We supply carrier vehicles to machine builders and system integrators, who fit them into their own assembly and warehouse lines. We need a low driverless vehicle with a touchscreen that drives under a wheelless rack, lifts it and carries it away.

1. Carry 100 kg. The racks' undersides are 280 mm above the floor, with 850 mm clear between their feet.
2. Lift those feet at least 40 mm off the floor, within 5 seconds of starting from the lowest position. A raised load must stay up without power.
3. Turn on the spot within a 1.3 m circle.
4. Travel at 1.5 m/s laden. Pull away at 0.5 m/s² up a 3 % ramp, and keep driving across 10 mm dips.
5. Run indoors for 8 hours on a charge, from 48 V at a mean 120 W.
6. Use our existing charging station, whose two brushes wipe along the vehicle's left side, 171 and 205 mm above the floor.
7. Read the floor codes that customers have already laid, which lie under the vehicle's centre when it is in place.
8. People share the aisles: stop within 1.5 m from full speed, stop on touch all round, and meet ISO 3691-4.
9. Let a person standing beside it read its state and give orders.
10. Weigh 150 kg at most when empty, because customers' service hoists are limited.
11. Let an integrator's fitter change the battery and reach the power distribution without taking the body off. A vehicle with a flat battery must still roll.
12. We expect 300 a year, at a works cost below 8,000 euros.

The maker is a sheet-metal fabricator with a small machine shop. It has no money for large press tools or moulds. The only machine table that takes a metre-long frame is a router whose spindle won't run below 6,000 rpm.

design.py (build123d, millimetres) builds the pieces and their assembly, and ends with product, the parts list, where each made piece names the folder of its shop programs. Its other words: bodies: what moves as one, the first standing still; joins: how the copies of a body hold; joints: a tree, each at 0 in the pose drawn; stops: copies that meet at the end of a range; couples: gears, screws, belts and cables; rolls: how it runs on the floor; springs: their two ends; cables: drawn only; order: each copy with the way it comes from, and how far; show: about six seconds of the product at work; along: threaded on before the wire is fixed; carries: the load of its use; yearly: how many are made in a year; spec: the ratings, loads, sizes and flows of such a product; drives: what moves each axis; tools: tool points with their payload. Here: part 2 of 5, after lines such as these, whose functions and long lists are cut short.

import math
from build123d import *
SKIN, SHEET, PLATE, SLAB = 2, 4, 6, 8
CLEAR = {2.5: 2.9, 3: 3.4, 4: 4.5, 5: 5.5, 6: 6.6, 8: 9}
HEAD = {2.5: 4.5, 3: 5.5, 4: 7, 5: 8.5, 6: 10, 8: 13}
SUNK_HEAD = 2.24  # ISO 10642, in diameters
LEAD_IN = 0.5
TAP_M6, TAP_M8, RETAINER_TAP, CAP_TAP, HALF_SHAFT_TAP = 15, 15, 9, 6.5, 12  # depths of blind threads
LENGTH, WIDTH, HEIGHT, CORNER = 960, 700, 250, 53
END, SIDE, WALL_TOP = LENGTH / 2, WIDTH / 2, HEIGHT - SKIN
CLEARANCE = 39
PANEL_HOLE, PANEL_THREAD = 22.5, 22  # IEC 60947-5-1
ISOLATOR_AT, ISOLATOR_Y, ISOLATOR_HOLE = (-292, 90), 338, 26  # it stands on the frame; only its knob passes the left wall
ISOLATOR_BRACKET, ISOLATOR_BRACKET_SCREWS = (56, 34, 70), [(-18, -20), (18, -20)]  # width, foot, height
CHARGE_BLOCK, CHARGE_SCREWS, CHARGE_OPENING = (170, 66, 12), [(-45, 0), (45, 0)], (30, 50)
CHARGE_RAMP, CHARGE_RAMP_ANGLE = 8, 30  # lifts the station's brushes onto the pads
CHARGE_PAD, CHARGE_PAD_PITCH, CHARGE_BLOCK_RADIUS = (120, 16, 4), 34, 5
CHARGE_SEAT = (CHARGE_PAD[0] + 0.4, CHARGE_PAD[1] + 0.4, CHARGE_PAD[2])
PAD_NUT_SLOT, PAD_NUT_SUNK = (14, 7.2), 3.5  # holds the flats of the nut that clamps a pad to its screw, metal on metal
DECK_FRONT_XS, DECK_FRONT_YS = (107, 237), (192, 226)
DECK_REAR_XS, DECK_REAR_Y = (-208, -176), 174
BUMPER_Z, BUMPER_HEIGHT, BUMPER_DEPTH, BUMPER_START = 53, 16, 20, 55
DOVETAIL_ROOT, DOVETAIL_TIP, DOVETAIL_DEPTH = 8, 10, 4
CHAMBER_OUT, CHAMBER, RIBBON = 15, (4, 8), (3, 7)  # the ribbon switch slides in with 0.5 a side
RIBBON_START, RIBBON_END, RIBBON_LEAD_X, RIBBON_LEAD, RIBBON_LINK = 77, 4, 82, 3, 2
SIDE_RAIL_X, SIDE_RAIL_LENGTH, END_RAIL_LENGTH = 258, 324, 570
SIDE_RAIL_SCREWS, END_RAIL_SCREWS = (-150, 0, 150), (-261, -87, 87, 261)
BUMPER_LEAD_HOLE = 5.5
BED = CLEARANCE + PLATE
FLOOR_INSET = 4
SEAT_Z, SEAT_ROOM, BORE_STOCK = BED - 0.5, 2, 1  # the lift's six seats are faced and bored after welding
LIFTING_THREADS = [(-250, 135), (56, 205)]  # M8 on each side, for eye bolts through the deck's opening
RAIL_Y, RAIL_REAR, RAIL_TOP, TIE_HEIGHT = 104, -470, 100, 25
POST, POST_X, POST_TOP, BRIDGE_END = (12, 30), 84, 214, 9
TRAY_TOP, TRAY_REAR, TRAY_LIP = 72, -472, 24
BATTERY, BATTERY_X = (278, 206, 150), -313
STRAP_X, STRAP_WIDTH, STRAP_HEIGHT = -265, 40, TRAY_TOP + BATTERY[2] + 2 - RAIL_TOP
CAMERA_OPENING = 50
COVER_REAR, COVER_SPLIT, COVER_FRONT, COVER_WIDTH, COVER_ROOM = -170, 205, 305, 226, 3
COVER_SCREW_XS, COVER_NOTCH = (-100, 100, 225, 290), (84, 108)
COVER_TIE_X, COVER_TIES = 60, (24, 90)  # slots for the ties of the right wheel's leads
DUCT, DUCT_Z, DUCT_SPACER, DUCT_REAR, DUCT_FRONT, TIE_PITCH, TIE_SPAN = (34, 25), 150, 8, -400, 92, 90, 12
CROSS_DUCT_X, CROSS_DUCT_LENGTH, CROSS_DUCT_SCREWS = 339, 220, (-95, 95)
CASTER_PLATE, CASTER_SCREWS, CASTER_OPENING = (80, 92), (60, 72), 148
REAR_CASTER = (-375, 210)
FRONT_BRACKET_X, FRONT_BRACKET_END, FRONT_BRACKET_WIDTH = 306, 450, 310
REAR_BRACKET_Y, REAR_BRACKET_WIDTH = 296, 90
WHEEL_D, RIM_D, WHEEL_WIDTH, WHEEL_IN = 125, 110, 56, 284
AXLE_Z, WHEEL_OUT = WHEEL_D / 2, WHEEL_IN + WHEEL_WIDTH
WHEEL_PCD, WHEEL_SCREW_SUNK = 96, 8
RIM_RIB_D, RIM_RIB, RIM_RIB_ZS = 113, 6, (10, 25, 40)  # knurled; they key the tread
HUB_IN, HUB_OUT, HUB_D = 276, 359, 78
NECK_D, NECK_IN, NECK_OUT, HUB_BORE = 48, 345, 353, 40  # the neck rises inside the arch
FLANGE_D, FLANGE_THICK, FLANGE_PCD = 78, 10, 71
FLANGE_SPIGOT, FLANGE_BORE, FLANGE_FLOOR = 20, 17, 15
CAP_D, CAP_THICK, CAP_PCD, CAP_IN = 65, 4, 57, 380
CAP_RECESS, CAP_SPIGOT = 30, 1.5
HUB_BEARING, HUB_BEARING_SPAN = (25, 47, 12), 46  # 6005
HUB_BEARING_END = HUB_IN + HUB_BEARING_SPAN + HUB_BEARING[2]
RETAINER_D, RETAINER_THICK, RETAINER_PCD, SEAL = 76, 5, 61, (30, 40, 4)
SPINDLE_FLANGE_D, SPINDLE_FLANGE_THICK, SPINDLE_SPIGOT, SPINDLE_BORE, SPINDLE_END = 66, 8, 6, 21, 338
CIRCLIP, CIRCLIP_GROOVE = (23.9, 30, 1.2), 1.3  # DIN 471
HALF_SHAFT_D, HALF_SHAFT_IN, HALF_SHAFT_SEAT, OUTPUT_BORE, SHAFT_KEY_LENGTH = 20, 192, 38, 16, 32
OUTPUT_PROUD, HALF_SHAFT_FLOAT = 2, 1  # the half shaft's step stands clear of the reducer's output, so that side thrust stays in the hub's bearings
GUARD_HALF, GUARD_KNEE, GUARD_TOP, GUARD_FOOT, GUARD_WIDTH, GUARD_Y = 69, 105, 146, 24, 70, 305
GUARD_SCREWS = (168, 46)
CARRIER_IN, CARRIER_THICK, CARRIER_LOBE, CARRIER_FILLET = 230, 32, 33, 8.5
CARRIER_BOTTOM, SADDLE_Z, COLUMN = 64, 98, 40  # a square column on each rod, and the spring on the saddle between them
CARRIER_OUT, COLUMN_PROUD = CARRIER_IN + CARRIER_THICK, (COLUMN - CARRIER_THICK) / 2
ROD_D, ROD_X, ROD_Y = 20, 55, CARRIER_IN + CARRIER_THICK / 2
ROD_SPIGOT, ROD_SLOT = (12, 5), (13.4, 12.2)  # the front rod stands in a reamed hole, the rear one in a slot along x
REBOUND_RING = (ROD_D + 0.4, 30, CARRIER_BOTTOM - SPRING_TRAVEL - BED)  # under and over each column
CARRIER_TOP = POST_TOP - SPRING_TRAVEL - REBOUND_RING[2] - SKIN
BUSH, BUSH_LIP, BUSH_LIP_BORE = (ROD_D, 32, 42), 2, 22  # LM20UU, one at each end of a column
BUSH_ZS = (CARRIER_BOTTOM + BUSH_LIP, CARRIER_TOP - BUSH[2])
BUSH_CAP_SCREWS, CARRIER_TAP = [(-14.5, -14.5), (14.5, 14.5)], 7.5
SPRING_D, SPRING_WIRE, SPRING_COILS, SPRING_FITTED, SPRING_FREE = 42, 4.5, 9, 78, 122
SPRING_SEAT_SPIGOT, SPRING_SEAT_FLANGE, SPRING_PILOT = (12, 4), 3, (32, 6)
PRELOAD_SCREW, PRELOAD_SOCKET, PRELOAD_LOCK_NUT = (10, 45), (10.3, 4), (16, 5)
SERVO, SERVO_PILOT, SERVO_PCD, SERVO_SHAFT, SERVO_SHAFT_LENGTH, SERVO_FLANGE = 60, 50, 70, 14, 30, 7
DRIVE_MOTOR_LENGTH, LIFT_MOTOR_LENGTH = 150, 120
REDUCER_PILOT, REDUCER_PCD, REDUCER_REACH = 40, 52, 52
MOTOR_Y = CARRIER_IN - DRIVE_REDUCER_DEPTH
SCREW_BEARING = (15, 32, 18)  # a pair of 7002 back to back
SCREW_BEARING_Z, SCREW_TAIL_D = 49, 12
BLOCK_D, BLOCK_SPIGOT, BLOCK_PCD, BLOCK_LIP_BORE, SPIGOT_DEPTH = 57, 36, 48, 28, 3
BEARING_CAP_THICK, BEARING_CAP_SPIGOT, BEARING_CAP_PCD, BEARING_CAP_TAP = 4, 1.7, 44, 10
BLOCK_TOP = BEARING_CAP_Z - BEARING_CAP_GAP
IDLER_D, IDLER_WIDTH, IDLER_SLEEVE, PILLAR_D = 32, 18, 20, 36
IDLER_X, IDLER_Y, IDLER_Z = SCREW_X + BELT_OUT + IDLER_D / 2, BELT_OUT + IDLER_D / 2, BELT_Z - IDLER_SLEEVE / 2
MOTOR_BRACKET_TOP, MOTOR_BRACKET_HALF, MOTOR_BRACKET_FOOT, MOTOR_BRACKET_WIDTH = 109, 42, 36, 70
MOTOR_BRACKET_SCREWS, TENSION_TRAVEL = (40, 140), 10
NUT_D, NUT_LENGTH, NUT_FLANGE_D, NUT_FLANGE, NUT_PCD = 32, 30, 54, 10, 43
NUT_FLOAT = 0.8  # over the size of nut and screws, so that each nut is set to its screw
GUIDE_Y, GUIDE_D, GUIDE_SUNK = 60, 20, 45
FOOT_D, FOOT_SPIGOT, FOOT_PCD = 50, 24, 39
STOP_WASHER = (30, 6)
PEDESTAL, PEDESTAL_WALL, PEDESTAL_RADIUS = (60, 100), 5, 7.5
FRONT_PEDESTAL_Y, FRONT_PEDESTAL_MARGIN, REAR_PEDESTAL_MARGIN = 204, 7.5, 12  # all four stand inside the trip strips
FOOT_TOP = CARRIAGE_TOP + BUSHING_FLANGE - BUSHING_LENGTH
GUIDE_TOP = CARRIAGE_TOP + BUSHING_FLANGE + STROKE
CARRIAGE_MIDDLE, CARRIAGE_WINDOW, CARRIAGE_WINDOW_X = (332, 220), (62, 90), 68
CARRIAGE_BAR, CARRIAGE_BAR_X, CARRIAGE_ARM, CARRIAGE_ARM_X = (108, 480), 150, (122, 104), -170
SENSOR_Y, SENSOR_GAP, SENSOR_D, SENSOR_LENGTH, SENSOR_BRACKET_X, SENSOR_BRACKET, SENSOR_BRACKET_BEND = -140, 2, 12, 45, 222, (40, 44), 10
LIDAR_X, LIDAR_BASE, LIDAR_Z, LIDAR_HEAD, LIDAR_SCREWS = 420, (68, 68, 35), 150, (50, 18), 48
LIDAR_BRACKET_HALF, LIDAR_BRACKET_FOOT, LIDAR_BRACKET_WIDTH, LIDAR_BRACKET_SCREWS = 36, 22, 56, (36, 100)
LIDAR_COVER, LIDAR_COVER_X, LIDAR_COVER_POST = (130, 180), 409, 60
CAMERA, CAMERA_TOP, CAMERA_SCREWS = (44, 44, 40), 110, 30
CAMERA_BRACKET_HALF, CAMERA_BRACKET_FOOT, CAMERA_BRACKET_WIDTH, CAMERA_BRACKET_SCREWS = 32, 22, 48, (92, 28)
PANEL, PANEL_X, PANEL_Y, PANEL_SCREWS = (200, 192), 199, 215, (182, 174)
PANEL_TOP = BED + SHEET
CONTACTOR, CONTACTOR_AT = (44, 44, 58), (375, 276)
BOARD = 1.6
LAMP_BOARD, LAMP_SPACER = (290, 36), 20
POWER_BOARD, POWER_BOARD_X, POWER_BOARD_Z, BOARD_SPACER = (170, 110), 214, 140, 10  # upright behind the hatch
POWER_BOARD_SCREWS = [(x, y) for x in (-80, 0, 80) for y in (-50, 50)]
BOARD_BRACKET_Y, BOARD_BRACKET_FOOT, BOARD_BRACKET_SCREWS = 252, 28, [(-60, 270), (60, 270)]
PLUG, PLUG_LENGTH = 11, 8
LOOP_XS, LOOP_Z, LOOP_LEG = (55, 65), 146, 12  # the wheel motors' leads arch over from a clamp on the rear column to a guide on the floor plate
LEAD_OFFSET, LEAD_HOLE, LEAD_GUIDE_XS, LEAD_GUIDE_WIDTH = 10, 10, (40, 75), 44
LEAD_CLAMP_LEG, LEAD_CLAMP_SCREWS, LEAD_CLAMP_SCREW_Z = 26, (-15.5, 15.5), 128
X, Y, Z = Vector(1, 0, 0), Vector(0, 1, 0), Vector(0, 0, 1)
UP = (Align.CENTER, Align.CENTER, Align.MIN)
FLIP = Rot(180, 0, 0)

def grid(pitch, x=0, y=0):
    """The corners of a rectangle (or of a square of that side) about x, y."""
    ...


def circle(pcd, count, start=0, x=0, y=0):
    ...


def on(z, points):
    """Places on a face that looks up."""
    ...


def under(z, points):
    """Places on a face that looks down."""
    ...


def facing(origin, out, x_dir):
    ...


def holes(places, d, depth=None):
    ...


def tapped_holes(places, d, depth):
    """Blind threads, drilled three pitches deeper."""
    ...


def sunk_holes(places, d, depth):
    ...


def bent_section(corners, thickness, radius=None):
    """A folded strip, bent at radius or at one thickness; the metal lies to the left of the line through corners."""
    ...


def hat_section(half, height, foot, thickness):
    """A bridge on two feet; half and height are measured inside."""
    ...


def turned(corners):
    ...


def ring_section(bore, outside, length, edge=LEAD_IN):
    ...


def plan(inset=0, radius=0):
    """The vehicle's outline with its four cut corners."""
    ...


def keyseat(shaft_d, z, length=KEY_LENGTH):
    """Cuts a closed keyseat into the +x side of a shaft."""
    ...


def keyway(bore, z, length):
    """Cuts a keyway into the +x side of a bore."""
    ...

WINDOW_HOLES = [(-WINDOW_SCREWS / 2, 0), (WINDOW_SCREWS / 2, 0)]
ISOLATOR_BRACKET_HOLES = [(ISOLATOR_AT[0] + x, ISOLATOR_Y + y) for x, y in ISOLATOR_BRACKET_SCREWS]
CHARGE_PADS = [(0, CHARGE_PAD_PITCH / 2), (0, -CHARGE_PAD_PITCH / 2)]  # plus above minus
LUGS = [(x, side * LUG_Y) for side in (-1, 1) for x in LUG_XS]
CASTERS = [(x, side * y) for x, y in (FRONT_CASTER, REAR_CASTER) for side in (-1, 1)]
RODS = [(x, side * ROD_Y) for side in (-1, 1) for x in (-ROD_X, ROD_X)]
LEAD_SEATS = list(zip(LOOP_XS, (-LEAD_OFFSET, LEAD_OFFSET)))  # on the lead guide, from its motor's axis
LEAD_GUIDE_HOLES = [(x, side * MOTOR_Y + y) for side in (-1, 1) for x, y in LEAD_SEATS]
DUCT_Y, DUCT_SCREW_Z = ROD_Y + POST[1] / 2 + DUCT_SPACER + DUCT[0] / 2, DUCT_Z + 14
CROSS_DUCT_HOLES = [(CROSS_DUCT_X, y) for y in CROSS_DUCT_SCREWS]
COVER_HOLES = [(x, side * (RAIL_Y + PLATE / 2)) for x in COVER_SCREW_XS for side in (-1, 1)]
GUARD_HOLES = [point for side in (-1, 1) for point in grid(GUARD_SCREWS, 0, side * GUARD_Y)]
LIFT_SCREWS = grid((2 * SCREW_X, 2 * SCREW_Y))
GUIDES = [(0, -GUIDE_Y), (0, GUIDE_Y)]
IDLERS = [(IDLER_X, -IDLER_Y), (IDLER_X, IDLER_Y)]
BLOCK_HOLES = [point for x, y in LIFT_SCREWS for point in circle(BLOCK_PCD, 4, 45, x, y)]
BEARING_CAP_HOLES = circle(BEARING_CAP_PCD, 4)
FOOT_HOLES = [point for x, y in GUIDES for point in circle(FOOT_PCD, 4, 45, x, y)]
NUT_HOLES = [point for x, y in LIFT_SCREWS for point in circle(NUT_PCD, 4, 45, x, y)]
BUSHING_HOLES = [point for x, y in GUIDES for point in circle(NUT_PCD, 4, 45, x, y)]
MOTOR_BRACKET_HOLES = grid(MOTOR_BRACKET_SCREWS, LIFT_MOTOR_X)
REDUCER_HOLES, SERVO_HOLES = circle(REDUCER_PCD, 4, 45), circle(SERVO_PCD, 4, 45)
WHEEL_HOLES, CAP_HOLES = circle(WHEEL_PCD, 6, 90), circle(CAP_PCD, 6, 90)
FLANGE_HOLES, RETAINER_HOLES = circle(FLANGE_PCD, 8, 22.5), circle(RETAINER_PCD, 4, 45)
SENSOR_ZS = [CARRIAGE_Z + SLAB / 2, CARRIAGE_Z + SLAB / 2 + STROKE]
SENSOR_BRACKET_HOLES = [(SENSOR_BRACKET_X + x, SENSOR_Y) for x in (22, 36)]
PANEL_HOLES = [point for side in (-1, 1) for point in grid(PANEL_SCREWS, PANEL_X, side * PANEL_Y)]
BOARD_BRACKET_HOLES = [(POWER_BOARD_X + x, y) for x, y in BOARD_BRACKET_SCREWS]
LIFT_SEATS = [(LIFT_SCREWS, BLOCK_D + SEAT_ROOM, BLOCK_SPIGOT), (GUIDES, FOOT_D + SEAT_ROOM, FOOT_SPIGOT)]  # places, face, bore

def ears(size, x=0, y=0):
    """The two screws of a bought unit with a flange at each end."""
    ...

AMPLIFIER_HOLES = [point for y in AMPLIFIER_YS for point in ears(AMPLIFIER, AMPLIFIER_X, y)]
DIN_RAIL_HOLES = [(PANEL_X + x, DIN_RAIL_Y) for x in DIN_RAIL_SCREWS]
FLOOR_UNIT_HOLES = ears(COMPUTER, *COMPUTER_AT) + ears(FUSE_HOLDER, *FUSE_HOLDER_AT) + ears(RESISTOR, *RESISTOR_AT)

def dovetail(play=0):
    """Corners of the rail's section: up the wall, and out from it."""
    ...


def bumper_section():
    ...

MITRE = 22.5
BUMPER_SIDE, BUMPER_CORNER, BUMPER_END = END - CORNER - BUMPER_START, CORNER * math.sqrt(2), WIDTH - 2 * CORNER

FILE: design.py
BUMPER_MIDDLE, RIBBON_OUT = BUMPER_START + BUMPER_SIDE / 2, CHAMBER_OUT - CHAMBER[0] / 2
SIDE_RIBBON, CORNER_RIBBON, END_RIBBON = END - CORNER - RIBBON_START - RIBBON_END, round(BUMPER_CORNER) - 2 * RIBBON_END, BUMPER_END - 2 * RIBBON_END


def bumper(length, mitres):
    """A length of the rubber along x, on a wall at z = 0; mitres names the ends (-1, 1) that meet a corner."""
    with BuildPart() as rubber:
        extrude(Plane.YZ * bumper_section(), length / 2 + BUMPER_DEPTH, both=True)
        for end in (-1, 1):
            lean = MITRE if end in mitres else 0
            split(bisect_by=Plane(Pos(end * length / 2, 0) * Rot(0, -end * (90 - lean) + 180, 0)), keep=Keep.BOTTOM)
    return rubber.part


def make_side_bumper():
    with BuildPart() as side:
        add(bumper(BUMPER_SIDE, [1]))
        holes([Pos(RIBBON_LEAD_X - BUMPER_MIDDLE, 0)], BUMPER_LEAD_HOLE, CHAMBER_OUT)  # for the ribbon switch's lead
    return side.part


def make_corner_bumper():
    return bumper(BUMPER_CORNER, [-1, 1])


def make_end_bumper():
    return bumper(BUMPER_END, [-1, 1])


def bumper_rail(length, screws):
    with BuildPart() as rail:
        with BuildSketch(Plane.YZ):
            Polygon(*dovetail(), align=None)
        extrude(amount=length / 2, both=True)
        sunk_holes(on(DOVETAIL_DEPTH, [(x, 0) for x in screws]), 3, DOVETAIL_DEPTH)
    return rail.part


def make_side_bumper_rail():
    return bumper_rail(SIDE_RAIL_LENGTH, SIDE_RAIL_SCREWS)


def make_end_bumper_rail():
    return bumper_rail(END_RAIL_LENGTH, END_RAIL_SCREWS)


def ribbon_switch(length):
    """Straight, one in each length of rubber; its back lies at z = 0"""
    with BuildPart() as ribbon:
        Box(length, RIBBON[1], RIBBON[0], align=UP)
    return ribbon.part


# ---------------------------------------------------------------- wheel and hub, each along z from its inner face

FIT = 0.04  # off a spigot or a seat that slips together
PRESS = 0.01  # off a bore that grips a bearing, N7
TREAD_EDGE = 2
RIM_RIBS = [corner for z in RIM_RIB_ZS for corner in ((RIM_D, z), (RIM_RIB_D, z), (RIM_RIB_D, z + RIM_RIB), (RIM_D, z + RIM_RIB))]
RIM_OUTSIDE = [(RIM_D, 0), *RIM_RIBS, (RIM_D, WHEEL_WIDTH)]
RIM_SECTION = [(HUB_D, 0, LEAD_IN), *RIM_OUTSIDE, (HUB_D, WHEEL_WIDTH, LEAD_IN)]
TREAD_BORE_SECTION = [(0, 0), *RIM_OUTSIDE, (0, WHEEL_WIDTH)]
HUB_SECTION = [(d, y - HUB_IN, *edge) for d, y, *edge in [
    (HUB_BEARING[1] - PRESS, HUB_IN, LEAD_IN), (RIM_D, HUB_IN, LEAD_IN), (RIM_D, WHEEL_IN, LEAD_IN), (HUB_D - FIT, WHEEL_IN),
    (HUB_D - FIT, NECK_IN), (NECK_D, NECK_IN), (NECK_D, NECK_OUT), (HUB_D - FIT, NECK_OUT), (HUB_D - FIT, HUB_OUT, LEAD_IN),
    (HUB_BORE, HUB_OUT, LEAD_IN), (HUB_BORE, HUB_BEARING_END), (HUB_BEARING[1] - PRESS, HUB_BEARING_END)]]
DRIVE_FLANGE_SECTION = [
    (FLANGE_BORE, -FLANGE_SPIGOT, LEAD_IN), (HUB_BORE - FIT, -FLANGE_SPIGOT, LEAD_IN), (HUB_BORE - FIT, 0), (FLANGE_D, 0, LEAD_IN),
    (FLANGE_D, FLANGE_THICK), (CAP_D, FLANGE_THICK), (CAP_D, CAP_IN - HUB_OUT), (CAP_RECESS, CAP_IN - HUB_OUT, LEAD_IN),
    (CAP_RECESS, FLANGE_FLOOR), (FLANGE_BORE, FLANGE_FLOOR)]
CAP_SECTION = [(0, -CAP_SPIGOT), (CAP_RECESS - FIT, -CAP_SPIGOT, LEAD_IN), (CAP_RECESS - FIT, 0), (CAP_D, 0), (CAP_D, CAP_THICK, 0.3), (0, CAP_THICK)]
SMALL_COUNTERBORE, FLANGE_SCREW_SUNK, CAP_SCREW_SUNK = 5.3, 4, 2.7


def make_tread():
    with BuildPart() as tread:
        Cylinder(WHEEL_D / 2, WHEEL_WIDTH, align=UP)
        fillet(tread.edges().filter_by(GeomType.CIRCLE), TREAD_EDGE)
        revolve(turned(TREAD_BORE_SECTION), Axis.Z, mode=Mode.SUBTRACT)
    return tread.part


def make_rim():
    with BuildPart() as rim:
        revolve(turned(RIM_SECTION), Axis.Z)
        with Locations(*on(WHEEL_WIDTH, WHEEL_HOLES)):
            CounterBoreHole(CLEAR[5] / 2, (HEAD[5] + 1) / 2, WHEEL_SCREW_SUNK)
    return rim.part


def make_hub():
    with BuildPart() as hub:
        revolve(turned(HUB_SECTION), Axis.Z)
        holes(on(0, WHEEL_HOLES), 5, WHEEL_IN - HUB_IN)
        holes(on(HUB_OUT - HUB_IN, FLANGE_HOLES), 2.5, HUB_OUT - NECK_OUT)
        tapped_holes(under(0, RETAINER_HOLES), 4, RETAINER_TAP)
    return hub.part


def make_drive_flange():
    """Keyed to the half shaft and screwed to the hub; z = 0 lies on the hub."""
    with BuildPart() as flange:
        revolve(turned(DRIVE_FLANGE_SECTION), Axis.Z)
        keyway(FLANGE_BORE, -FLANGE_SPIGOT, FLANGE_SPIGOT + FLANGE_FLOOR)
        with Locations(*on(FLANGE_THICK, FLANGE_HOLES)):
            CounterBoreHole(CLEAR[2.5] / 2, SMALL_COUNTERBORE / 2, FLANGE_SCREW_SUNK)
        tapped_holes(on(CAP_IN - HUB_OUT, CAP_HOLES), 2.5, CAP_TAP)
    return flange.part


def make_hub_cap():
    with BuildPart() as cap:
        revolve(turned(CAP_SECTION), Axis.Z)
        with Locations(*on(CAP_THICK, CAP_HOLES)):
            CounterBoreHole(CLEAR[2.5] / 2, SMALL_COUNTERBORE / 2, CAP_SCREW_SUNK)
    return cap.part


# ---------------------------------------------------------------- drive and suspension

SPINDLE_SEAT = HUB_BEARING[0]
SPINDLE_SECTION = [(d, y - CARRIER_OUT, *edge) for d, y, *edge in [
    (SPINDLE_BORE, CARRIER_OUT - SPINDLE_SPIGOT, LEAD_IN), (REDUCER_PILOT - FIT, CARRIER_OUT - SPINDLE_SPIGOT, LEAD_IN), (REDUCER_PILOT - FIT, CARRIER_OUT),
    (SPINDLE_FLANGE_D, CARRIER_OUT, LEAD_IN), (SPINDLE_FLANGE_D, CARRIER_OUT + SPINDLE_FLANGE_THICK, LEAD_IN), (SEAL[0], CARRIER_OUT + SPINDLE_FLANGE_THICK),
    (SEAL[0], HUB_IN, LEAD_IN), (SPINDLE_SEAT, HUB_IN), (SPINDLE_SEAT, HUB_BEARING_END), (CIRCLIP[0], HUB_BEARING_END), (CIRCLIP[0], HUB_BEARING_END + CIRCLIP_GROOVE),
    (SPINDLE_SEAT, HUB_BEARING_END + CIRCLIP_GROOVE), (SPINDLE_SEAT, SPINDLE_END, LEAD_IN), (SPINDLE_BORE, SPINDLE_END, LEAD_IN)]]
SPINDLE_SCREW_SUNK = 5
RETAINER_SECTION = ring_section(SEAL[1], RETAINER_D, RETAINER_THICK)
SPACER_LENGTH = HUB_BEARING_SPAN - HUB_BEARING[2]
INNER_SPACER_SECTION = ring_section(SPINDLE_SEAT + 0.2, 30, SPACER_LENGTH, 0.3)
OUTER_SPACER_SECTION = ring_section(41, HUB_BEARING[1] - 0.1, SPACER_LENGTH, 0.3)
HALF_SHAFT_LENGTH = HUB_OUT + FLANGE_FLOOR - 0.5 - HALF_SHAFT_IN
HALF_SHAFT_SHOULDER = HUB_OUT - FLANGE_SPIGOT - HALF_SHAFT_IN
HALF_SHAFT_STEP = CARRIER_IN + OUTPUT_PROUD + HALF_SHAFT_FLOAT - HALF_SHAFT_IN
HALF_SHAFT_SECTION = [
    (0, 0), (OUTPUT_BORE - 0.02, 0, LEAD_IN), (OUTPUT_BORE - 0.02, HALF_SHAFT_STEP), (HALF_SHAFT_D, HALF_SHAFT_STEP, 0.3),
    (HALF_SHAFT_D, HALF_SHAFT_SHOULDER, 0.3), (FLANGE_BORE - 0.02, HALF_SHAFT_SHOULDER), (FLANGE_BORE - 0.02, HALF_SHAFT_LENGTH, LEAD_IN), (0, HALF_SHAFT_LENGTH)]
HALF_SHAFT_KEYS = [(OUTPUT_BORE, HALF_SHAFT_SEAT / 2), (FLANGE_BORE, (HALF_SHAFT_SHOULDER + HALF_SHAFT_LENGTH) / 2)]  # seat, place
END_WASHER = (5.3, 25, 1.5)
ROD_LENGTH = POST_TOP - BED
ROD_ENDS = [Pos(0, 0, -ROD_SPIGOT[1]) * FLIP, Pos(0, 0, ROD_LENGTH)]
ROD_SECTION = [
    (0, -ROD_SPIGOT[1]), (ROD_SPIGOT[0] - 0.02, -ROD_SPIGOT[1], LEAD_IN), (ROD_SPIGOT[0] - 0.02, 0), (ROD_D, 0), (ROD_D, ROD_LENGTH, 1), (0, ROD_LENGTH)]
BUSH_SPACER_SECTION = ring_section(26, BUSH[1] - 0.2, BUSH_ZS[1] - BUSH_ZS[0] - BUSH[2], 0.3)
SPRING_SEAT_TOP = SPRING_SEAT_FLANGE + SPRING_PILOT[1]
SPRING_SEAT_SECTION = [
    (0, -SPRING_SEAT_SPIGOT[1]), (SPRING_SEAT_SPIGOT[0] - 0.1, -SPRING_SEAT_SPIGOT[1], LEAD_IN), (SPRING_SEAT_SPIGOT[0] - 0.1, 0), (SPRING_D, 0, 0.3),
    (SPRING_D, SPRING_SEAT_FLANGE, 0.3), (SPRING_PILOT[0], SPRING_SEAT_FLANGE), (SPRING_PILOT[0], SPRING_SEAT_TOP, 1), (0, SPRING_SEAT_TOP)]
PRELOAD_TIP = SPRING_SEAT_FLANGE - PRELOAD_SOCKET[1]
SPRING_CAP_SECTION = [
    (0, -SPRING_PILOT[1]), (SPRING_PILOT[0], -SPRING_PILOT[1], 1), (SPRING_PILOT[0], 0), (SPRING_D, 0, 0.3), (SPRING_D, SPRING_SEAT_FLANGE, 0.3),
    (PRELOAD_SOCKET[0], SPRING_SEAT_FLANGE, LEAD_IN), (PRELOAD_SOCKET[0], PRELOAD_TIP), (0, PRELOAD_TIP)]
# On the carrier: x along the vehicle, y up from the axle, z outward from the reducer's face
COLUMN_TOPS = [facing((x, CARRIER_TOP - AXLE_Z, CARRIER_THICK / 2), Y, X) for x in (-ROD_X, ROD_X)]
SADDLE = facing((0, SADDLE_Z - AXLE_Z, CARRIER_THICK / 2), Y, X)
SADDLE_WIDTH, CARRIER_WIDTH = 2 * ROD_X - COLUMN, 2 * ROD_X + COLUMN
BUSH_CAP_HOLES = [top * Pos(x, y) for top in COLUMN_TOPS for x, y in BUSH_CAP_SCREWS]
LEAD_CLAMP_HOLES = under(-COLUMN_PROUD, [(column + x, LEAD_CLAMP_SCREW_Z - AXLE_Z) for column in (-ROD_X, ROD_X) for x in LEAD_CLAMP_SCREWS])
LEAD_CLAMP_REACH = ROD_Y - COLUMN / 2 - MOTOR_Y


def carrier_outline():
    with BuildSketch() as outline:
        Circle(CARRIER_LOBE)
        with Locations((0, CARRIER_BOTTOM - AXLE_Z)):
            Rectangle(CARRIER_WIDTH, CARRIER_TOP - CARRIER_BOTTOM, align=(Align.CENTER, Align.MIN))
        with Locations((0, SADDLE_Z - AXLE_Z)):
            Rectangle(SADDLE_WIDTH, CARRIER_TOP, align=(Align.CENTER, Align.MIN), mode=Mode.SUBTRACT)
        fillet([v for v in outline.vertices() if abs(v.X) < ROD_X and 0 < v.Y < CARRIER_TOP - AXLE_Z - 1], CARRIER_FILLET)
    return outline.sketch


def make_carrier():
    """Runs on two rods, with a ball bushing at each end of either column; the reducer is piloted in its inner face, the spindle in its outer."""
    with BuildPart() as carrier:
        extrude(Pos(0, 0, -COLUMN_PROUD) * carrier_outline(), COLUMN)
        with Locations((0, 0, -COLUMN_PROUD), (0, 0, CARRIER_THICK)):
            Box(SADDLE_WIDTH, 2 * CARRIER_TOP, COLUMN_PROUD, align=UP, mode=Mode.SUBTRACT)
        Hole(REDUCER_PILOT / 2)
        holes(COLUMN_TOPS, BUSH_LIP_BORE)
        holes([SADDLE], SPRING_SEAT_SPIGOT[0], SPRING_SEAT_SPIGOT[1] + 1)
        chamfer([e for e in carrier.edges().filter_by(GeomType.CIRCLE) if e.is_closed and 2 * e.radius > SPRING_SEAT_SPIGOT[0] + 1], LEAD_IN)
        with Locations(*COLUMN_TOPS):
            CounterSinkHole(BUSH[1] / 2, BUSH[1] / 2 + LEAD_IN, CARRIER_TOP - BUSH_ZS[0], counter_sink_angle=90)
        holes(on(0, REDUCER_HOLES), CLEAR[5])
        tapped_holes(BUSH_CAP_HOLES + LEAD_CLAMP_HOLES, 3, CARRIER_TAP)
    return carrier.part


def make_bush_spacer():
    return revolved(BUSH_SPACER_SECTION)


def make_bush_cap():
    """Shuts a column's bushings in, and carries the upper rubber stop."""
    with BuildPart() as cap:
        with BuildSketch():
            RectangleRounded(COLUMN, COLUMN, 3)
        extrude(amount=SKIN)
        Hole(BUSH_LIP_BORE / 2)
        holes(on(0, BUSH_CAP_SCREWS), CLEAR[3])
    return cap.part


def make_spindle():
    """The hub turns on it; a circlip in its end keeps the bearings on."""
    with BuildPart() as spindle:
        revolve(turned(SPINDLE_SECTION), Axis.Z)
        with Locations(*on(SPINDLE_FLANGE_THICK, REDUCER_HOLES)):
            CounterBoreHole(CLEAR[5] / 2, (HEAD[5] + 1) / 2, SPINDLE_SCREW_SUNK)
    return spindle.part


def make_retainer():
    """Keeps the bearings in the hub and holds the lip seal."""
    with BuildPart() as retainer:
        revolve(turned(RETAINER_SECTION), Axis.Z)
        sunk_holes(under(0, RETAINER_HOLES), 4, RETAINER_THICK)
    return retainer.part


def revolved(section):
    with BuildPart() as piece:
        revolve(turned(section), Axis.Z)
    return piece.part


def make_inner_spacer():
    return revolved(INNER_SPACER_SECTION)


def make_outer_spacer():
    return revolved(OUTER_SPACER_SECTION)


def make_half_shaft():
    with BuildPart() as shaft:
        revolve(turned(HALF_SHAFT_SECTION), Axis.Z)
        for d, z in HALF_SHAFT_KEYS:
            keyseat(d, z, SHAFT_KEY_LENGTH)
        tapped_holes([Pos(0, 0, HALF_SHAFT_LENGTH)], 5, HALF_SHAFT_TAP)
    return shaft.part


def make_suspension_rod():
    """Hardened and ground shaft, tapped in its soft core."""
    with BuildPart() as rod:
        revolve(turned(ROD_SECTION), Axis.Z)
        tapped_holes(ROD_ENDS, 6, TAP_M6)
    return rod.part


def make_spring_seat():
    """Centres the spring on the carrier's saddle."""
    return revolved(SPRING_SEAT_SECTION)


def make_spring_cap():
    """Lies on the spring at z = 0; the preload screw's tip bears in its socket."""
    return revolved(SPRING_CAP_SECTION)


def make_spring():
    return ring(SPRING_D - 2 * SPRING_WIRE, SPRING_D, SPRING_FITTED)


def make_rebound_ring():
    return ring(*REBOUND_RING)


def make_tower_bridge():
    """Ties the rods to the posts; the preload screw runs in its middle."""
    with BuildPart() as bridge:
        with BuildSketch():
            RectangleRounded(2 * (POST_X + BRIDGE_END), POST[1], 3)
        extrude(amount=SLAB)
        holes(on(0, [(side * x, 0) for side in (-1, 1) for x in (ROD_X, POST_X)]), CLEAR[6])
        Hole(PRELOAD_SCREW[0] / 2)
    return bridge.part


def lead_seats(places):
    """Cuts the seats of split cable bushes; each lead goes in from the +x side."""
    with BuildSketch() as seat:
        Circle(LEAD_HOLE / 2)
        Rectangle(3 * LEAD_HOLE, 0.75 * LEAD_HOLE, align=(Align.MIN, Align.CENTER))
    for place in places:
        extrude(place * seat.sketch, -SKIN, mode=Mode.SUBTRACT)


def make_lead_clamp():
    """Reaches in along y from a carrier's rear column, and grips the motor's leads where their loop begins."""
    corners = [(LEAD_CLAMP_REACH + LEAD_GUIDE_WIDTH / 2, 0), (0, 0), (0, -LEAD_CLAMP_LEG)]
    with BuildPart() as clamp:
        extrude(Plane.YZ * bent_section(corners, SKIN), LEAD_GUIDE_WIDTH / 2, both=True)
        holes([facing((x, 0, LEAD_CLAMP_SCREW_Z - LOOP_Z), Y, X) for x in LEAD_CLAMP_SCREWS], CLEAR[3])
        lead_seats(on(0, [(0, LEAD_CLAMP_REACH + y) for _, y in LEAD_SEATS]))
    return clamp.part


def make_lead_guide():
    """Stands on the floor plate and grips the leads where their loop ends; a driver reaches its screws through their seats."""
    (web, end), top = LEAD_GUIDE_XS, LOOP_Z - BED
    with BuildPart() as guide:
        extrude(Plane.XZ * bent_section([(end, top), (web, top), (web, 0), (end, 0)], SKIN), LEAD_GUIDE_WIDTH / 2, both=True)
        holes(on(0, LEAD_SEATS), CLEAR[4])
        lead_seats(on(top, LEAD_SEATS))
    return guide.part


def make_wheel_guard():
    knee, top = GUARD_KNEE - BED, GUARD_TOP - BED
    half = [(GUARD_HALF - (top - knee), top), (GUARD_HALF, knee), (GUARD_HALF, 0), (GUARD_HALF + GUARD_FOOT, 0)]
    with BuildPart() as guard:
        extrude(Plane.XZ * bent_section([(-x, z) for x, z in reversed(half)] + half, SKIN), GUARD_WIDTH / 2, both=True)
        holes(on(0, grid(GUARD_SCREWS)), CLEAR[4], SKIN)
    return guard.part


# ---------------------------------------------------------------- frame

def floor_blank():
    """The floor plate before the seats of the lift are machined."""
    room = 3  # round what moves in an opening
    with BuildPart() as floor:
        with BuildSketch(Plane.XY.offset(CLEARANCE)):
            add(plan(FLOOR_INSET))
            for side in (-1, 1):
                for x0, x1, y0, y1 in [
                        (-WHEEL_D / 2 - room, WHEEL_D / 2 + room, HUB_IN - 2 * room, SIDE + room),
                        (-CARRIER_LOBE - room, CARRIER_LOBE + room, MOTOR_Y, HUB_IN),
                        (-REDUCER_REACH - DRIVE_MOTOR_LENGTH - room, CARRIER_LOBE + room, MOTOR_Y - SERVO / 2 - room, MOTOR_Y + SERVO / 2 + room)]:
                    with Locations(((x0 + x1) / 2, side * (y0 + y1) / 2)):
                        RectangleRounded(x1 - x0, y1 - y0, room, mode=Mode.SUBTRACT)
            with Locations(*RODS[::2]):
                SlotOverall(*ROD_SLOT, mode=Mode.SUBTRACT)
        extrude(amount=PLATE)
        holes(on(BED, CASTERS), CASTER_OPENING)
        holes([Pos()], CAMERA_OPENING)
        for places, _, bore in LIFT_SEATS:
            holes(on(BED, places), bore - 2 * BORE_STOCK)
        holes(on(BED, RODS[1::2]), ROD_SPIGOT[0])
        holes(on(BED, [(x, side * y) for x, y in LIFTING_THREADS for side in (-1, 1)]), 8)
        holes(on(BED, MOTOR_BRACKET_HOLES + IDLERS), 6)
        holes(on(BED, GUARD_HOLES + LEAD_GUIDE_HOLES + ISOLATOR_BRACKET_HOLES + PANEL_HOLES + FLOOR_UNIT_HOLES + ears(CONTACTOR, *CONTACTOR_AT) + grid(CAMERA_BRACKET_SCREWS)), 4)
        holes(on(BED, SENSOR_BRACKET_HOLES), HEAD[4])  # room for the screws' tips
        holes(on(BED, LUGS), CLEAR[6])
        sunk_holes(under(CLEARANCE, FOOT_HOLES), 5, PLATE)
        sunk_holes(under(CLEARANCE, BLOCK_HOLES), 4, PLATE)
    return floor.part


def make_floor_plate():
    with BuildPart() as floor:
        add(floor_blank())
        for places, face, bore in LIFT_SEATS:
            with Locations(*on(BED, places)):
                Hole(face / 2, BED - SEAT_Z)
            with Locations(*on(SEAT_Z, places)):
                CounterSinkHole(bore / 2, bore / 2 + LEAD_IN, counter_sink_angle=90)
    return floor.part


def make_frame_rail():
    """Lies flat; the belt covers are screwed to its upper edge."""
    with BuildPart() as rail:
        with BuildSketch():
            with Locations((RAIL_REAR, 0)):
                Rectangle(FRONT_BRACKET_X - RAIL_REAR, RAIL_TOP - BED, align=Align.MIN)
        extrude(amount=PLATE / 2, both=True)
        tapped_holes([facing((x, RAIL_TOP - BED, 0), Y, X) for x in COVER_SCREW_XS], 3, 8)
    return rail.part


def make_frame_rib():
    """Ties a suspension tower to the rail."""
    with BuildPart() as rib:
        Box(ROD_Y - POST[1] / 2 - RAIL_Y - PLATE, RAIL_TOP - BED, PLATE, align=(Align.MIN, Align.MIN, Align.CENTER))
    return rib.part


def make_frame_tie():
    """Joins the rails under the lift, and passes below its belt."""
    with BuildPart() as tie:
        Box(2 * RAIL_Y, TIE_HEIGHT, PLATE, align=(Align.CENTER, Align.MIN, Align.CENTER))
    return tie.part


def make_tower_post():
    with BuildPart() as post:
        Box(*POST, POST_TOP - BED, align=UP)
        tapped_holes([Pos(0, 0, POST_TOP - BED)], 6, TAP_M6)
        tapped_holes([facing((0, -POST[1] / 2, DUCT_SCREW_Z - BED), -Y, X)], 5, 12)
    return post.part


def make_front_caster_bracket():
    corners = [(FRONT_BRACKET_X + PLATE, BED), (FRONT_BRACKET_X + PLATE, RAIL_TOP), (FRONT_BRACKET_END, RAIL_TOP)]
    with BuildPart() as bracket:
        extrude(Plane.XZ * bent_section(corners, PLATE), FRONT_BRACKET_WIDTH / 2, both=True)
        holes(on(RAIL_TOP, [point for x, y in CASTERS[:2] for point in grid(CASTER_SCREWS, x, y)]), 6, PLATE)
        holes(on(RAIL_TOP, grid(LIDAR_BRACKET_SCREWS, LIDAR_X) + CROSS_DUCT_HOLES), 4, PLATE)
    return bracket.part


def make_rear_caster_bracket():
    """Lies on the rail and stands on the floor plate; x = 0 at the caster."""
    corners = [(RAIL_Y + PLATE / 2, RAIL_TOP), (REAR_BRACKET_Y, RAIL_TOP), (REAR_BRACKET_Y, BED)]
    with BuildPart() as bracket:
        extrude(Plane.YZ * bent_section(corners, PLATE), REAR_BRACKET_WIDTH / 2, both=True)
        holes(on(RAIL_TOP, grid(CASTER_SCREWS, 0, REAR_CASTER[1])), 6, PLATE)
    return bracket.part


def make_battery_tray():
    front = BATTERY_X + BATTERY[0] / 2
    with BuildPart() as tray:
        extrude(Plane.XZ * bent_section([(front, TRAY_TOP + TRAY_LIP), (front, TRAY_TOP), (TRAY_REAR, TRAY_TOP)], SKIN), RAIL_Y, both=True)
    return tray.part

def make_battery_strap():
    """Stands on the rails, round the battery."""
    with BuildPart() as strap:
        extrude(Plane.YZ * bent_section([(-RAIL_Y, 0), (-RAIL_Y, STRAP_HEIGHT), (RAIL_Y, STRAP_HEIGHT), (RAIL_Y, 0)], SKIN), STRAP_WIDTH / 2, both=True)
    return strap.part


# ---------------------------------------------------------------- lift

BLOCK_SECTION = [(d, z - SEAT_Z, *edge) for d, z, *edge in [
    (BLOCK_LIP_BORE, SEAT_Z - SPIGOT_DEPTH, LEAD_IN), (BLOCK_SPIGOT - FIT, SEAT_Z - SPIGOT_DEPTH, LEAD_IN), (BLOCK_SPIGOT - FIT, SEAT_Z), (BLOCK_D, SEAT_Z, LEAD_IN),
    (BLOCK_D, BLOCK_TOP, 1), (SCREW_BEARING[1] - PRESS, BLOCK_TOP, LEAD_IN), (SCREW_BEARING[1] - PRESS, SCREW_BEARING_Z), (BLOCK_LIP_BORE, SCREW_BEARING_Z)]]
BEARING_CAP_SECTION = [
    (BLOCK_LIP_BORE, -BEARING_CAP_SPIGOT, 0.3), (SCREW_BEARING[1] - 0.1, -BEARING_CAP_SPIGOT, 0.3), (SCREW_BEARING[1] - 0.1, 0),
    (BLOCK_D, 0, LEAD_IN), (BLOCK_D, BEARING_CAP_THICK, LEAD_IN), (BLOCK_LIP_BORE, BEARING_CAP_THICK, LEAD_IN)]
GUIDE_BOTTOM = FOOT_TOP - GUIDE_SUNK
GUIDE_SCREW_Z = GUIDE_BOTTOM - 7
FOOT_SECTION = [(d, z - SEAT_Z, *edge) for d, z, *edge in [
    (HEAD[8] + 2, SEAT_Z - SPIGOT_DEPTH, LEAD_IN), (FOOT_SPIGOT - FIT, SEAT_Z - SPIGOT_DEPTH, LEAD_IN), (FOOT_SPIGOT - FIT, SEAT_Z), (FOOT_D, SEAT_Z, LEAD_IN), (FOOT_D, FOOT_TOP, 1),
    (GUIDE_D + 0.02, FOOT_TOP, LEAD_IN), (GUIDE_D + 0.02, GUIDE_BOTTOM), (CLEAR[8], GUIDE_BOTTOM), (CLEAR[8], GUIDE_SCREW_Z), (HEAD[8] + 2, GUIDE_SCREW_Z)]]
GUIDE_LENGTH = GUIDE_TOP - GUIDE_BOTTOM
GUIDE_SECTION = [(0, 0), (GUIDE_D, 0, 1), (GUIDE_D, GUIDE_LENGTH, 1), (0, GUIDE_LENGTH)]
PILLAR_SECTION = ring_section(CLEAR[6], PILLAR_D, IDLER_Z - BED)
FRONT_PEDESTAL_LENGTH = DECK_FRONT_XS[1] - DECK_FRONT_XS[0] + 2 * FRONT_PEDESTAL_MARGIN
REAR_PEDESTAL_LENGTH = DECK_REAR_XS[1] - DECK_REAR_XS[0] + 2 * REAR_PEDESTAL_MARGIN
FRONT_PEDESTAL_HOLES = [(x - sum(DECK_FRONT_XS) / 2, y - FRONT_PEDESTAL_Y) for x in DECK_FRONT_XS for y in DECK_FRONT_YS]


def make_bearing_block():
    """The pair of bearings goes in from above, and takes both the load and the belt's overhung pull."""
    with BuildPart() as block:
        revolve(turned(BLOCK_SECTION), Axis.Z)
        tapped_holes(under(0, circle(BLOCK_PCD, 4, 45)), 4, 12)
        tapped_holes(on(BLOCK_TOP - SEAT_Z, BEARING_CAP_HOLES), 4, BEARING_CAP_TAP)
    return block.part


def make_bearing_cap():
    """Its spigot holds the outer rings down on the block's lip, against a screw that is pulled up."""
    with BuildPart() as cap:
        revolve(turned(BEARING_CAP_SECTION), Axis.Z)
        sunk_holes(on(BEARING_CAP_THICK, BEARING_CAP_HOLES), 4, BEARING_CAP_THICK)
    return cap.part


def make_guide_foot():
    """Holds a guide rod; its top is the lift's lower stop."""
    with BuildPart() as foot:
        revolve(turned(FOOT_SECTION), Axis.Z)
        tapped_holes(under(0, circle(FOOT_PCD, 4, 45)), 5, 12)
    return foot.part


def make_guide_rod():
    with BuildPart() as rod:
        revolve(turned(GUIDE_SECTION), Axis.Z)
        tapped_holes([FLIP], 8, TAP_M8)
        tapped_holes([Pos(0, 0, GUIDE_LENGTH)], 6, TAP_M6)
    return rod.part


def make_stop_washer():
    with BuildPart() as washer:
        Cylinder(STOP_WASHER[0] / 2, STOP_WASHER[1], align=UP)
        sunk_holes([Pos(0, 0, STOP_WASHER[1])], 6, STOP_WASHER[1])
    return washer.part


def make_idler_pillar():
    return revolved(PILLAR_SECTION)


def make_motor_bracket():
    """Slides in its slots to tension the belt."""
    height = MOTOR_BRACKET_TOP - SHEET - BED
    with BuildPart() as bracket:
        extrude(Plane.YZ * hat_section(MOTOR_BRACKET_HALF, height, MOTOR_BRACKET_FOOT, SHEET), MOTOR_BRACKET_WIDTH / 2, both=True)
        holes([Pos()], REDUCER_PILOT + 0.3)
        holes(on(0, REDUCER_HOLES), CLEAR[5])
        with BuildSketch():
            with Locations(*grid(MOTOR_BRACKET_SCREWS)):
                SlotCenterToCenter(TENSION_TRAVEL, CLEAR[6])
        extrude(amount=SHEET, mode=Mode.SUBTRACT)
    return bracket.part


def make_carriage():
    """Open at the rear, so that it passes the battery; it comes out through the deck's opening."""
    with BuildPart() as carriage:
        with BuildSketch():
            Rectangle(*CARRIAGE_MIDDLE)
            with Locations((CARRIAGE_BAR_X, 0)):
                Rectangle(*CARRIAGE_BAR)
            with Locations(*[(CARRIAGE_ARM_X, side * (CARRIAGE_MIDDLE[1] + CARRIAGE_ARM[1]) / 2) for side in (-1, 1)]):
                Rectangle(*CARRIAGE_ARM)
            with Locations((-CARRIAGE_WINDOW_X, 0), (CARRIAGE_WINDOW_X, 0)):
                Rectangle(*CARRIAGE_WINDOW, mode=Mode.SUBTRACT)
            fillet(vertices(), 6)
        extrude(amount=SLAB)
        holes(on(0, LIFT_SCREWS + GUIDES), NUT_D + NUT_FLOAT)
        holes(on(0, NUT_HOLES), 5 + NUT_FLOAT)
        holes(on(0, BUSHING_HOLES), 5)
    return carriage.part


def cover_outline(start, end):
    with BuildSketch() as outline:
        with Locations(((start + end) / 2, 0)):
            RectangleRounded(end - start, COVER_WIDTH, 3)
        with Locations(*[(x, y) for x, y in COVER_HOLES if start < x < end]):
            Circle(CLEAR[3] / 2, mode=Mode.SUBTRACT)
    return outline.sketch


def make_belt_cover():
    """Lies on the rails, and lifts off over the lead nuts."""
    with BuildPart() as cover:
        with BuildSketch():
            add(cover_outline(COVER_REAR, COVER_SPLIT - 0.5))
            RectangleRounded(2 * (CAMERA_BRACKET_HALF + SKIN + COVER_ROOM), CAMERA_BRACKET_WIDTH + 2 * COVER_ROOM, 3, mode=Mode.SUBTRACT)
            with Locations((COVER_TIE_X, 0)):
                with GridLocations(*COVER_TIES, 2, 3):
                    SlotOverall(7, 3, rotation=90, mode=Mode.SUBTRACT)
        extrude(amount=SKIN)
        holes(on(0, LIFT_SCREWS), NUT_FLANGE_D + COVER_ROOM)
        holes(on(0, GUIDES), FOOT_D + COVER_ROOM)
        holes(on(0, IDLERS), HEAD[6] + COVER_ROOM)
    return cover.part


def make_pulley_cover():
    """Lies round the motor bracket; a key reaches the tension screws through it."""
    with BuildPart() as cover:
        with BuildSketch():
            add(cover_outline(COVER_SPLIT, COVER_FRONT))
            with Locations((COVER_SPLIT, 0)):
                RectangleRounded(2 * COVER_NOTCH[0], COVER_NOTCH[1], 3, mode=Mode.SUBTRACT)
        extrude(amount=SKIN)
        holes(on(0, MOTOR_BRACKET_HOLES), CLEAR[8])
    return cover.part


def pedestal(length, screws):
    """A length of rectangular tube between carriage and deck."""
    with BuildPart() as tube:
        with BuildSketch(Plane.YZ):
            RectangleRounded(*PEDESTAL, PEDESTAL_RADIUS)
            offset(amount=-PEDESTAL_WALL, mode=Mode.SUBTRACT)
        extrude(amount=length / 2, both=True)
        holes(on(PEDESTAL[1] / 2, screws), 5, PEDESTAL_RADIUS + 1)
    return tube.part


def make_front_pedestal():
    return pedestal(FRONT_PEDESTAL_LENGTH, FRONT_PEDESTAL_HOLES)


def make_rear_pedestal():
    return pedestal(REAR_PEDESTAL_LENGTH, [(x - sum(DECK_REAR_XS) / 2, 0) for x in DECK_REAR_XS])


def make_sensor_bracket():
    """The sensors look along -x at the carriage's edge."""
    corners = [(SENSOR_BRACKET[1], 0), (0, 0), (0, SENSOR_ZS[1] + 14 - PANEL_TOP)]
    with BuildPart() as bracket:
        extrude(Plane.XZ * bent_section(corners[::-1], PLATE, SENSOR_BRACKET_BEND), SENSOR_BRACKET[0] / 2, both=True)
        holes([facing((0, 0, z - PANEL_TOP), X, Y) for z in SENSOR_ZS], SENSOR_D + 0.5)
        holes(on(0, [(x - SENSOR_BRACKET_X, 0) for x, _ in SENSOR_BRACKET_HOLES]), CLEAR[4])
    return bracket.part


# ---------------------------------------------------------------- electrics that the maker makes

def make_camera_bracket():
    with BuildPart() as bracket:
        extrude(Plane.XZ * hat_section(CAMERA_BRACKET_HALF, CAMERA_TOP - BED, CAMERA_BRACKET_FOOT, SKIN), CAMERA_BRACKET_WIDTH / 2, both=True)
        holes(on(0, grid(CAMERA_BRACKET_SCREWS)), CLEAR[4])
        holes(on(0, grid(CAMERA_SCREWS)), CLEAR[3])
        holes([Pos()], 2 * PLUG + 2)
    return bracket.part


def make_lidar_bracket():
    height = LIDAR_Z - SKIN - RAIL_TOP - PLATE
    with BuildPart() as bracket:
        extrude(Plane.YZ * hat_section(LIDAR_BRACKET_HALF, height, LIDAR_BRACKET_FOOT, SKIN), LIDAR_BRACKET_WIDTH / 2, both=True)
        holes(on(0, grid(LIDAR_BRACKET_SCREWS)), CLEAR[4])
        holes(on(0, grid(LIDAR_SCREWS)), CLEAR[3])
    return bracket.part


def make_lidar_cover():
    """The green plate that closes the shelf's notch round the lidar; the origin is on the lidar's axis."""
    with BuildPart() as cover:
        with BuildSketch():
            with Locations((LIDAR_COVER_X - LIDAR_X, 0)):
                RectangleRounded(*LIDAR_COVER, 5)
            RectangleRounded(LIDAR_BASE[0] + 2, LIDAR_BASE[1] + 2, 5, mode=Mode.SUBTRACT)
        extrude(amount=SKIN)
        holes(on(0, grid(LIDAR_BRACKET_SCREWS)), CLEAR[4])
    return cover.part


def make_board_bracket():
    """Holds the power board upright, and shields it from what the casters throw up."""
    corners = [(BOARD_BRACKET_Y, POWER_BOARD_Z + POWER_BOARD[1] / 2), (BOARD_BRACKET_Y, PANEL_TOP), (BOARD_BRACKET_Y + BOARD_BRACKET_FOOT, PANEL_TOP)]
    with BuildPart() as bracket:
        extrude(Plane.YZ * bent_section(corners, SKIN), POWER_BOARD[0] / 2, both=True)
        holes(on(PANEL_TOP, BOARD_BRACKET_SCREWS), CLEAR[4])
        holes([facing((x, BOARD_BRACKET_Y, POWER_BOARD_Z + z), Y, X) for x, z in POWER_BOARD_SCREWS], 3)
    return bracket.part


def make_isolator_bracket():
    """Holds the isolator just inside the left wall; its outer face lies at y = 0."""
    width, foot, height = ISOLATOR_BRACKET
    with BuildPart() as bracket:
        extrude(Plane.YZ * bent_section([(-foot, 0), (0, 0), (0, height)], SKIN), width / 2, both=True)
        holes([facing((0, 0, ISOLATOR_AT[1] - BED), Y, X)], PANEL_HOLE)
        holes(on(0, ISOLATOR_BRACKET_SCREWS), CLEAR[4])
    return bracket.part


def panel(side, m3, m4):
    with BuildPart() as plate:
        with BuildSketch():
            with Locations((PANEL_X, side * PANEL_Y)):
                RectangleRounded(*PANEL, 5)
        extrude(amount=SHEET)
        holes(on(0, grid(PANEL_SCREWS, PANEL_X, side * PANEL_Y)), CLEAR[4])
        holes(on(0, m3), 3)
        holes(on(0, m4), 4)
    return plate.part


def make_control_panel():
    return panel(-1, DIN_RAIL_HOLES, SENSOR_BRACKET_HOLES)


def make_drive_panel():
    return panel(1, AMPLIFIER_HOLES, BOARD_BRACKET_HOLES)


def duct(start, end):
    """An open trough along x, with pairs of slots for cable ties."""
    half, height = DUCT[0] / 2, DUCT[1]
    with BuildPart() as trough:
        extrude(Plane.YZ.offset(start) * bent_section([(-half, height), (-half, 0), (half, 0), (half, height)], SKIN), end - start, dir=X)
        with BuildSketch():
            with Locations(((start + end) / 2, 0)):
                with GridLocations(TIE_PITCH, TIE_SPAN, int((end - start) / TIE_PITCH), 2):
                    SlotOverall(7, 3)
        extrude(amount=SKIN, mode=Mode.SUBTRACT)
    return trough.part


def make_side_duct():
    """Carries the cables over a wheel; the key reaches its screws through the outer wall."""
    with BuildPart() as side:
        add(duct(DUCT_REAR, DUCT_FRONT))
        holes([facing((x, 0, DUCT_SCREW_Z - DUCT_Z), Y, X) for x in (-POST_X, POST_X)], CLEAR[5])
    return side.part


def make_cross_duct():
    with BuildPart() as cross:
        add(duct(-CROSS_DUCT_LENGTH / 2, CROSS_DUCT_LENGTH / 2))
        holes(on(0, [(x, 0) for x in CROSS_DUCT_SCREWS]), CLEAR[4])
    return cross.part


def make_charge_block():
    """The station's brushes slide on along x, up a ramp; each meets only its own pad."""
    length, width, height = CHARGE_BLOCK
    run = CHARGE_RAMP / math.tan(math.radians(CHARGE_RAMP_ANGLE))
    half = [(length / 2, 0), (length / 2, height - CHARGE_RAMP), (length / 2 - run, height)]
    with BuildPart() as block:
        with BuildSketch():
            RectangleRounded(length, width, CHARGE_BLOCK_RADIUS)
        extrude(amount=height)
        with BuildSketch(Plane.XZ):
            Polygon(*half, *[(-x, z) for x, z in reversed(half)], align=None)
        extrude(amount=width, both=True, mode=Mode.INTERSECT)
        with BuildSketch(Plane.XY.offset(height)):
            with Locations(*CHARGE_PADS):
                RectangleRounded(*CHARGE_SEAT)
        extrude(amount=-SHEET, mode=Mode.SUBTRACT)
        with BuildSketch(Plane.XY.offset(height - SHEET)):
            with Locations(*CHARGE_PADS):
                SlotOverall(*PAD_NUT_SLOT)
        extrude(amount=-PAD_NUT_SUNK, mode=Mode.SUBTRACT)
        holes(on(0, CHARGE_PADS), CLEAR[4])
        sunk_holes(on(height, CHARGE_SCREWS), 4, height)
    return block.part


def make_charge_pad():
    with BuildPart() as pad:
        with BuildSketch():
            RectangleRounded(*CHARGE_PAD)
        extrude(amount=-SHEET)
        sunk_holes([Pos()], 4, SHEET)
    return pad.part


def board(size, screws):
    with BuildPart() as laminate:
        Box(*size, BOARD, align=UP)
        holes(on(0, screws), 3.2)
    return laminate.part


def make_lamp_board():
    return board(LAMP_BOARD, WINDOW_HOLES)


def make_power_board():
    return board(POWER_BOARD, POWER_BOARD_SCREWS)


# ---------------------------------------------------------------- standard parts

def ring(bore, outside, length):
    with BuildPart() as part:
        Cylinder(outside / 2, length, align=UP)
        Hole(bore / 2)
    return part.part


def hexagon(flats, z, length, mode=Mode.ADD):
    with BuildSketch() as section:
        RegularPolygon(flats / 2, 6, major_radius=False)
    extrude(Pos(0, 0, z) * section.sketch, length, mode=mode)


def cap_screw(d, length):
    """ISO 4762"""
    with BuildPart() as screw:
        revolve(turned([(0, -length), (d, -length, d / 10), (d, 0), (HEAD[d], 0), (HEAD[d], d, d / 10), (0, d)]), Axis.Z)
        hexagon(0.8 * d, d, -0.55 * d, Mode.SUBTRACT)
    return screw.part


def sunk_screw(d, length):
    """ISO 10642"""
    with BuildPart() as screw:
        revolve(turned([(0, -length), (d, -length, d / 10), (d, (1 - SUNK_HEAD) * d / 2), (SUNK_HEAD * d, 0), (0, 0)]), Axis.Z)
        hexagon(0.64 * d, 0, -0.44 * d, Mode.SUBTRACT)
    return screw.part


def button_screw(d, length):
    """ISO 7380"""
    with BuildPart() as screw:
        revolve(turned([(0, -length), (d, -length, d / 10), (d, 0), (1.9 * d, 0), (1.9 * d, 0.1 * d), (1.55 * d, 0.34 * d), (0.9 * d, 0.55 * d), (0, 0.55 * d)]), Axis.Z)
        hexagon(0.64 * d, 0.55 * d, -0.35 * d, Mode.SUBTRACT)
    return screw.part


def hexagon_bolt(d, length, flats, head):
    """ISO 4017"""
    with BuildPart() as bolt:
        hexagon(flats, 0, head)
        revolve(turned([(0, -length), (d, -length, d / 10), (d, 0), (0, 0)]), Axis.Z)
    return bolt.part


def set_screw(d, length):
    """ISO 4026"""
    with BuildPart() as screw:
        revolve(turned([(0, -length), (d, -length, d / 6), (d, 0), (0, 0)]), Axis.Z)
        hexagon(d / 2, 0, -d / 2, Mode.SUBTRACT)
    return screw.part


def nut(d, flats, length):
    with BuildPart() as part:
        hexagon(flats, 0, length)
        edge = min(0.08 * flats, length / 4)
        revolve(turned([(d, 0), (flats + 2 * edge, 0, edge), (flats + 2 * edge, length, edge), (d, length)]), Axis.Z, mode=Mode.INTERSECT)
    return part.part
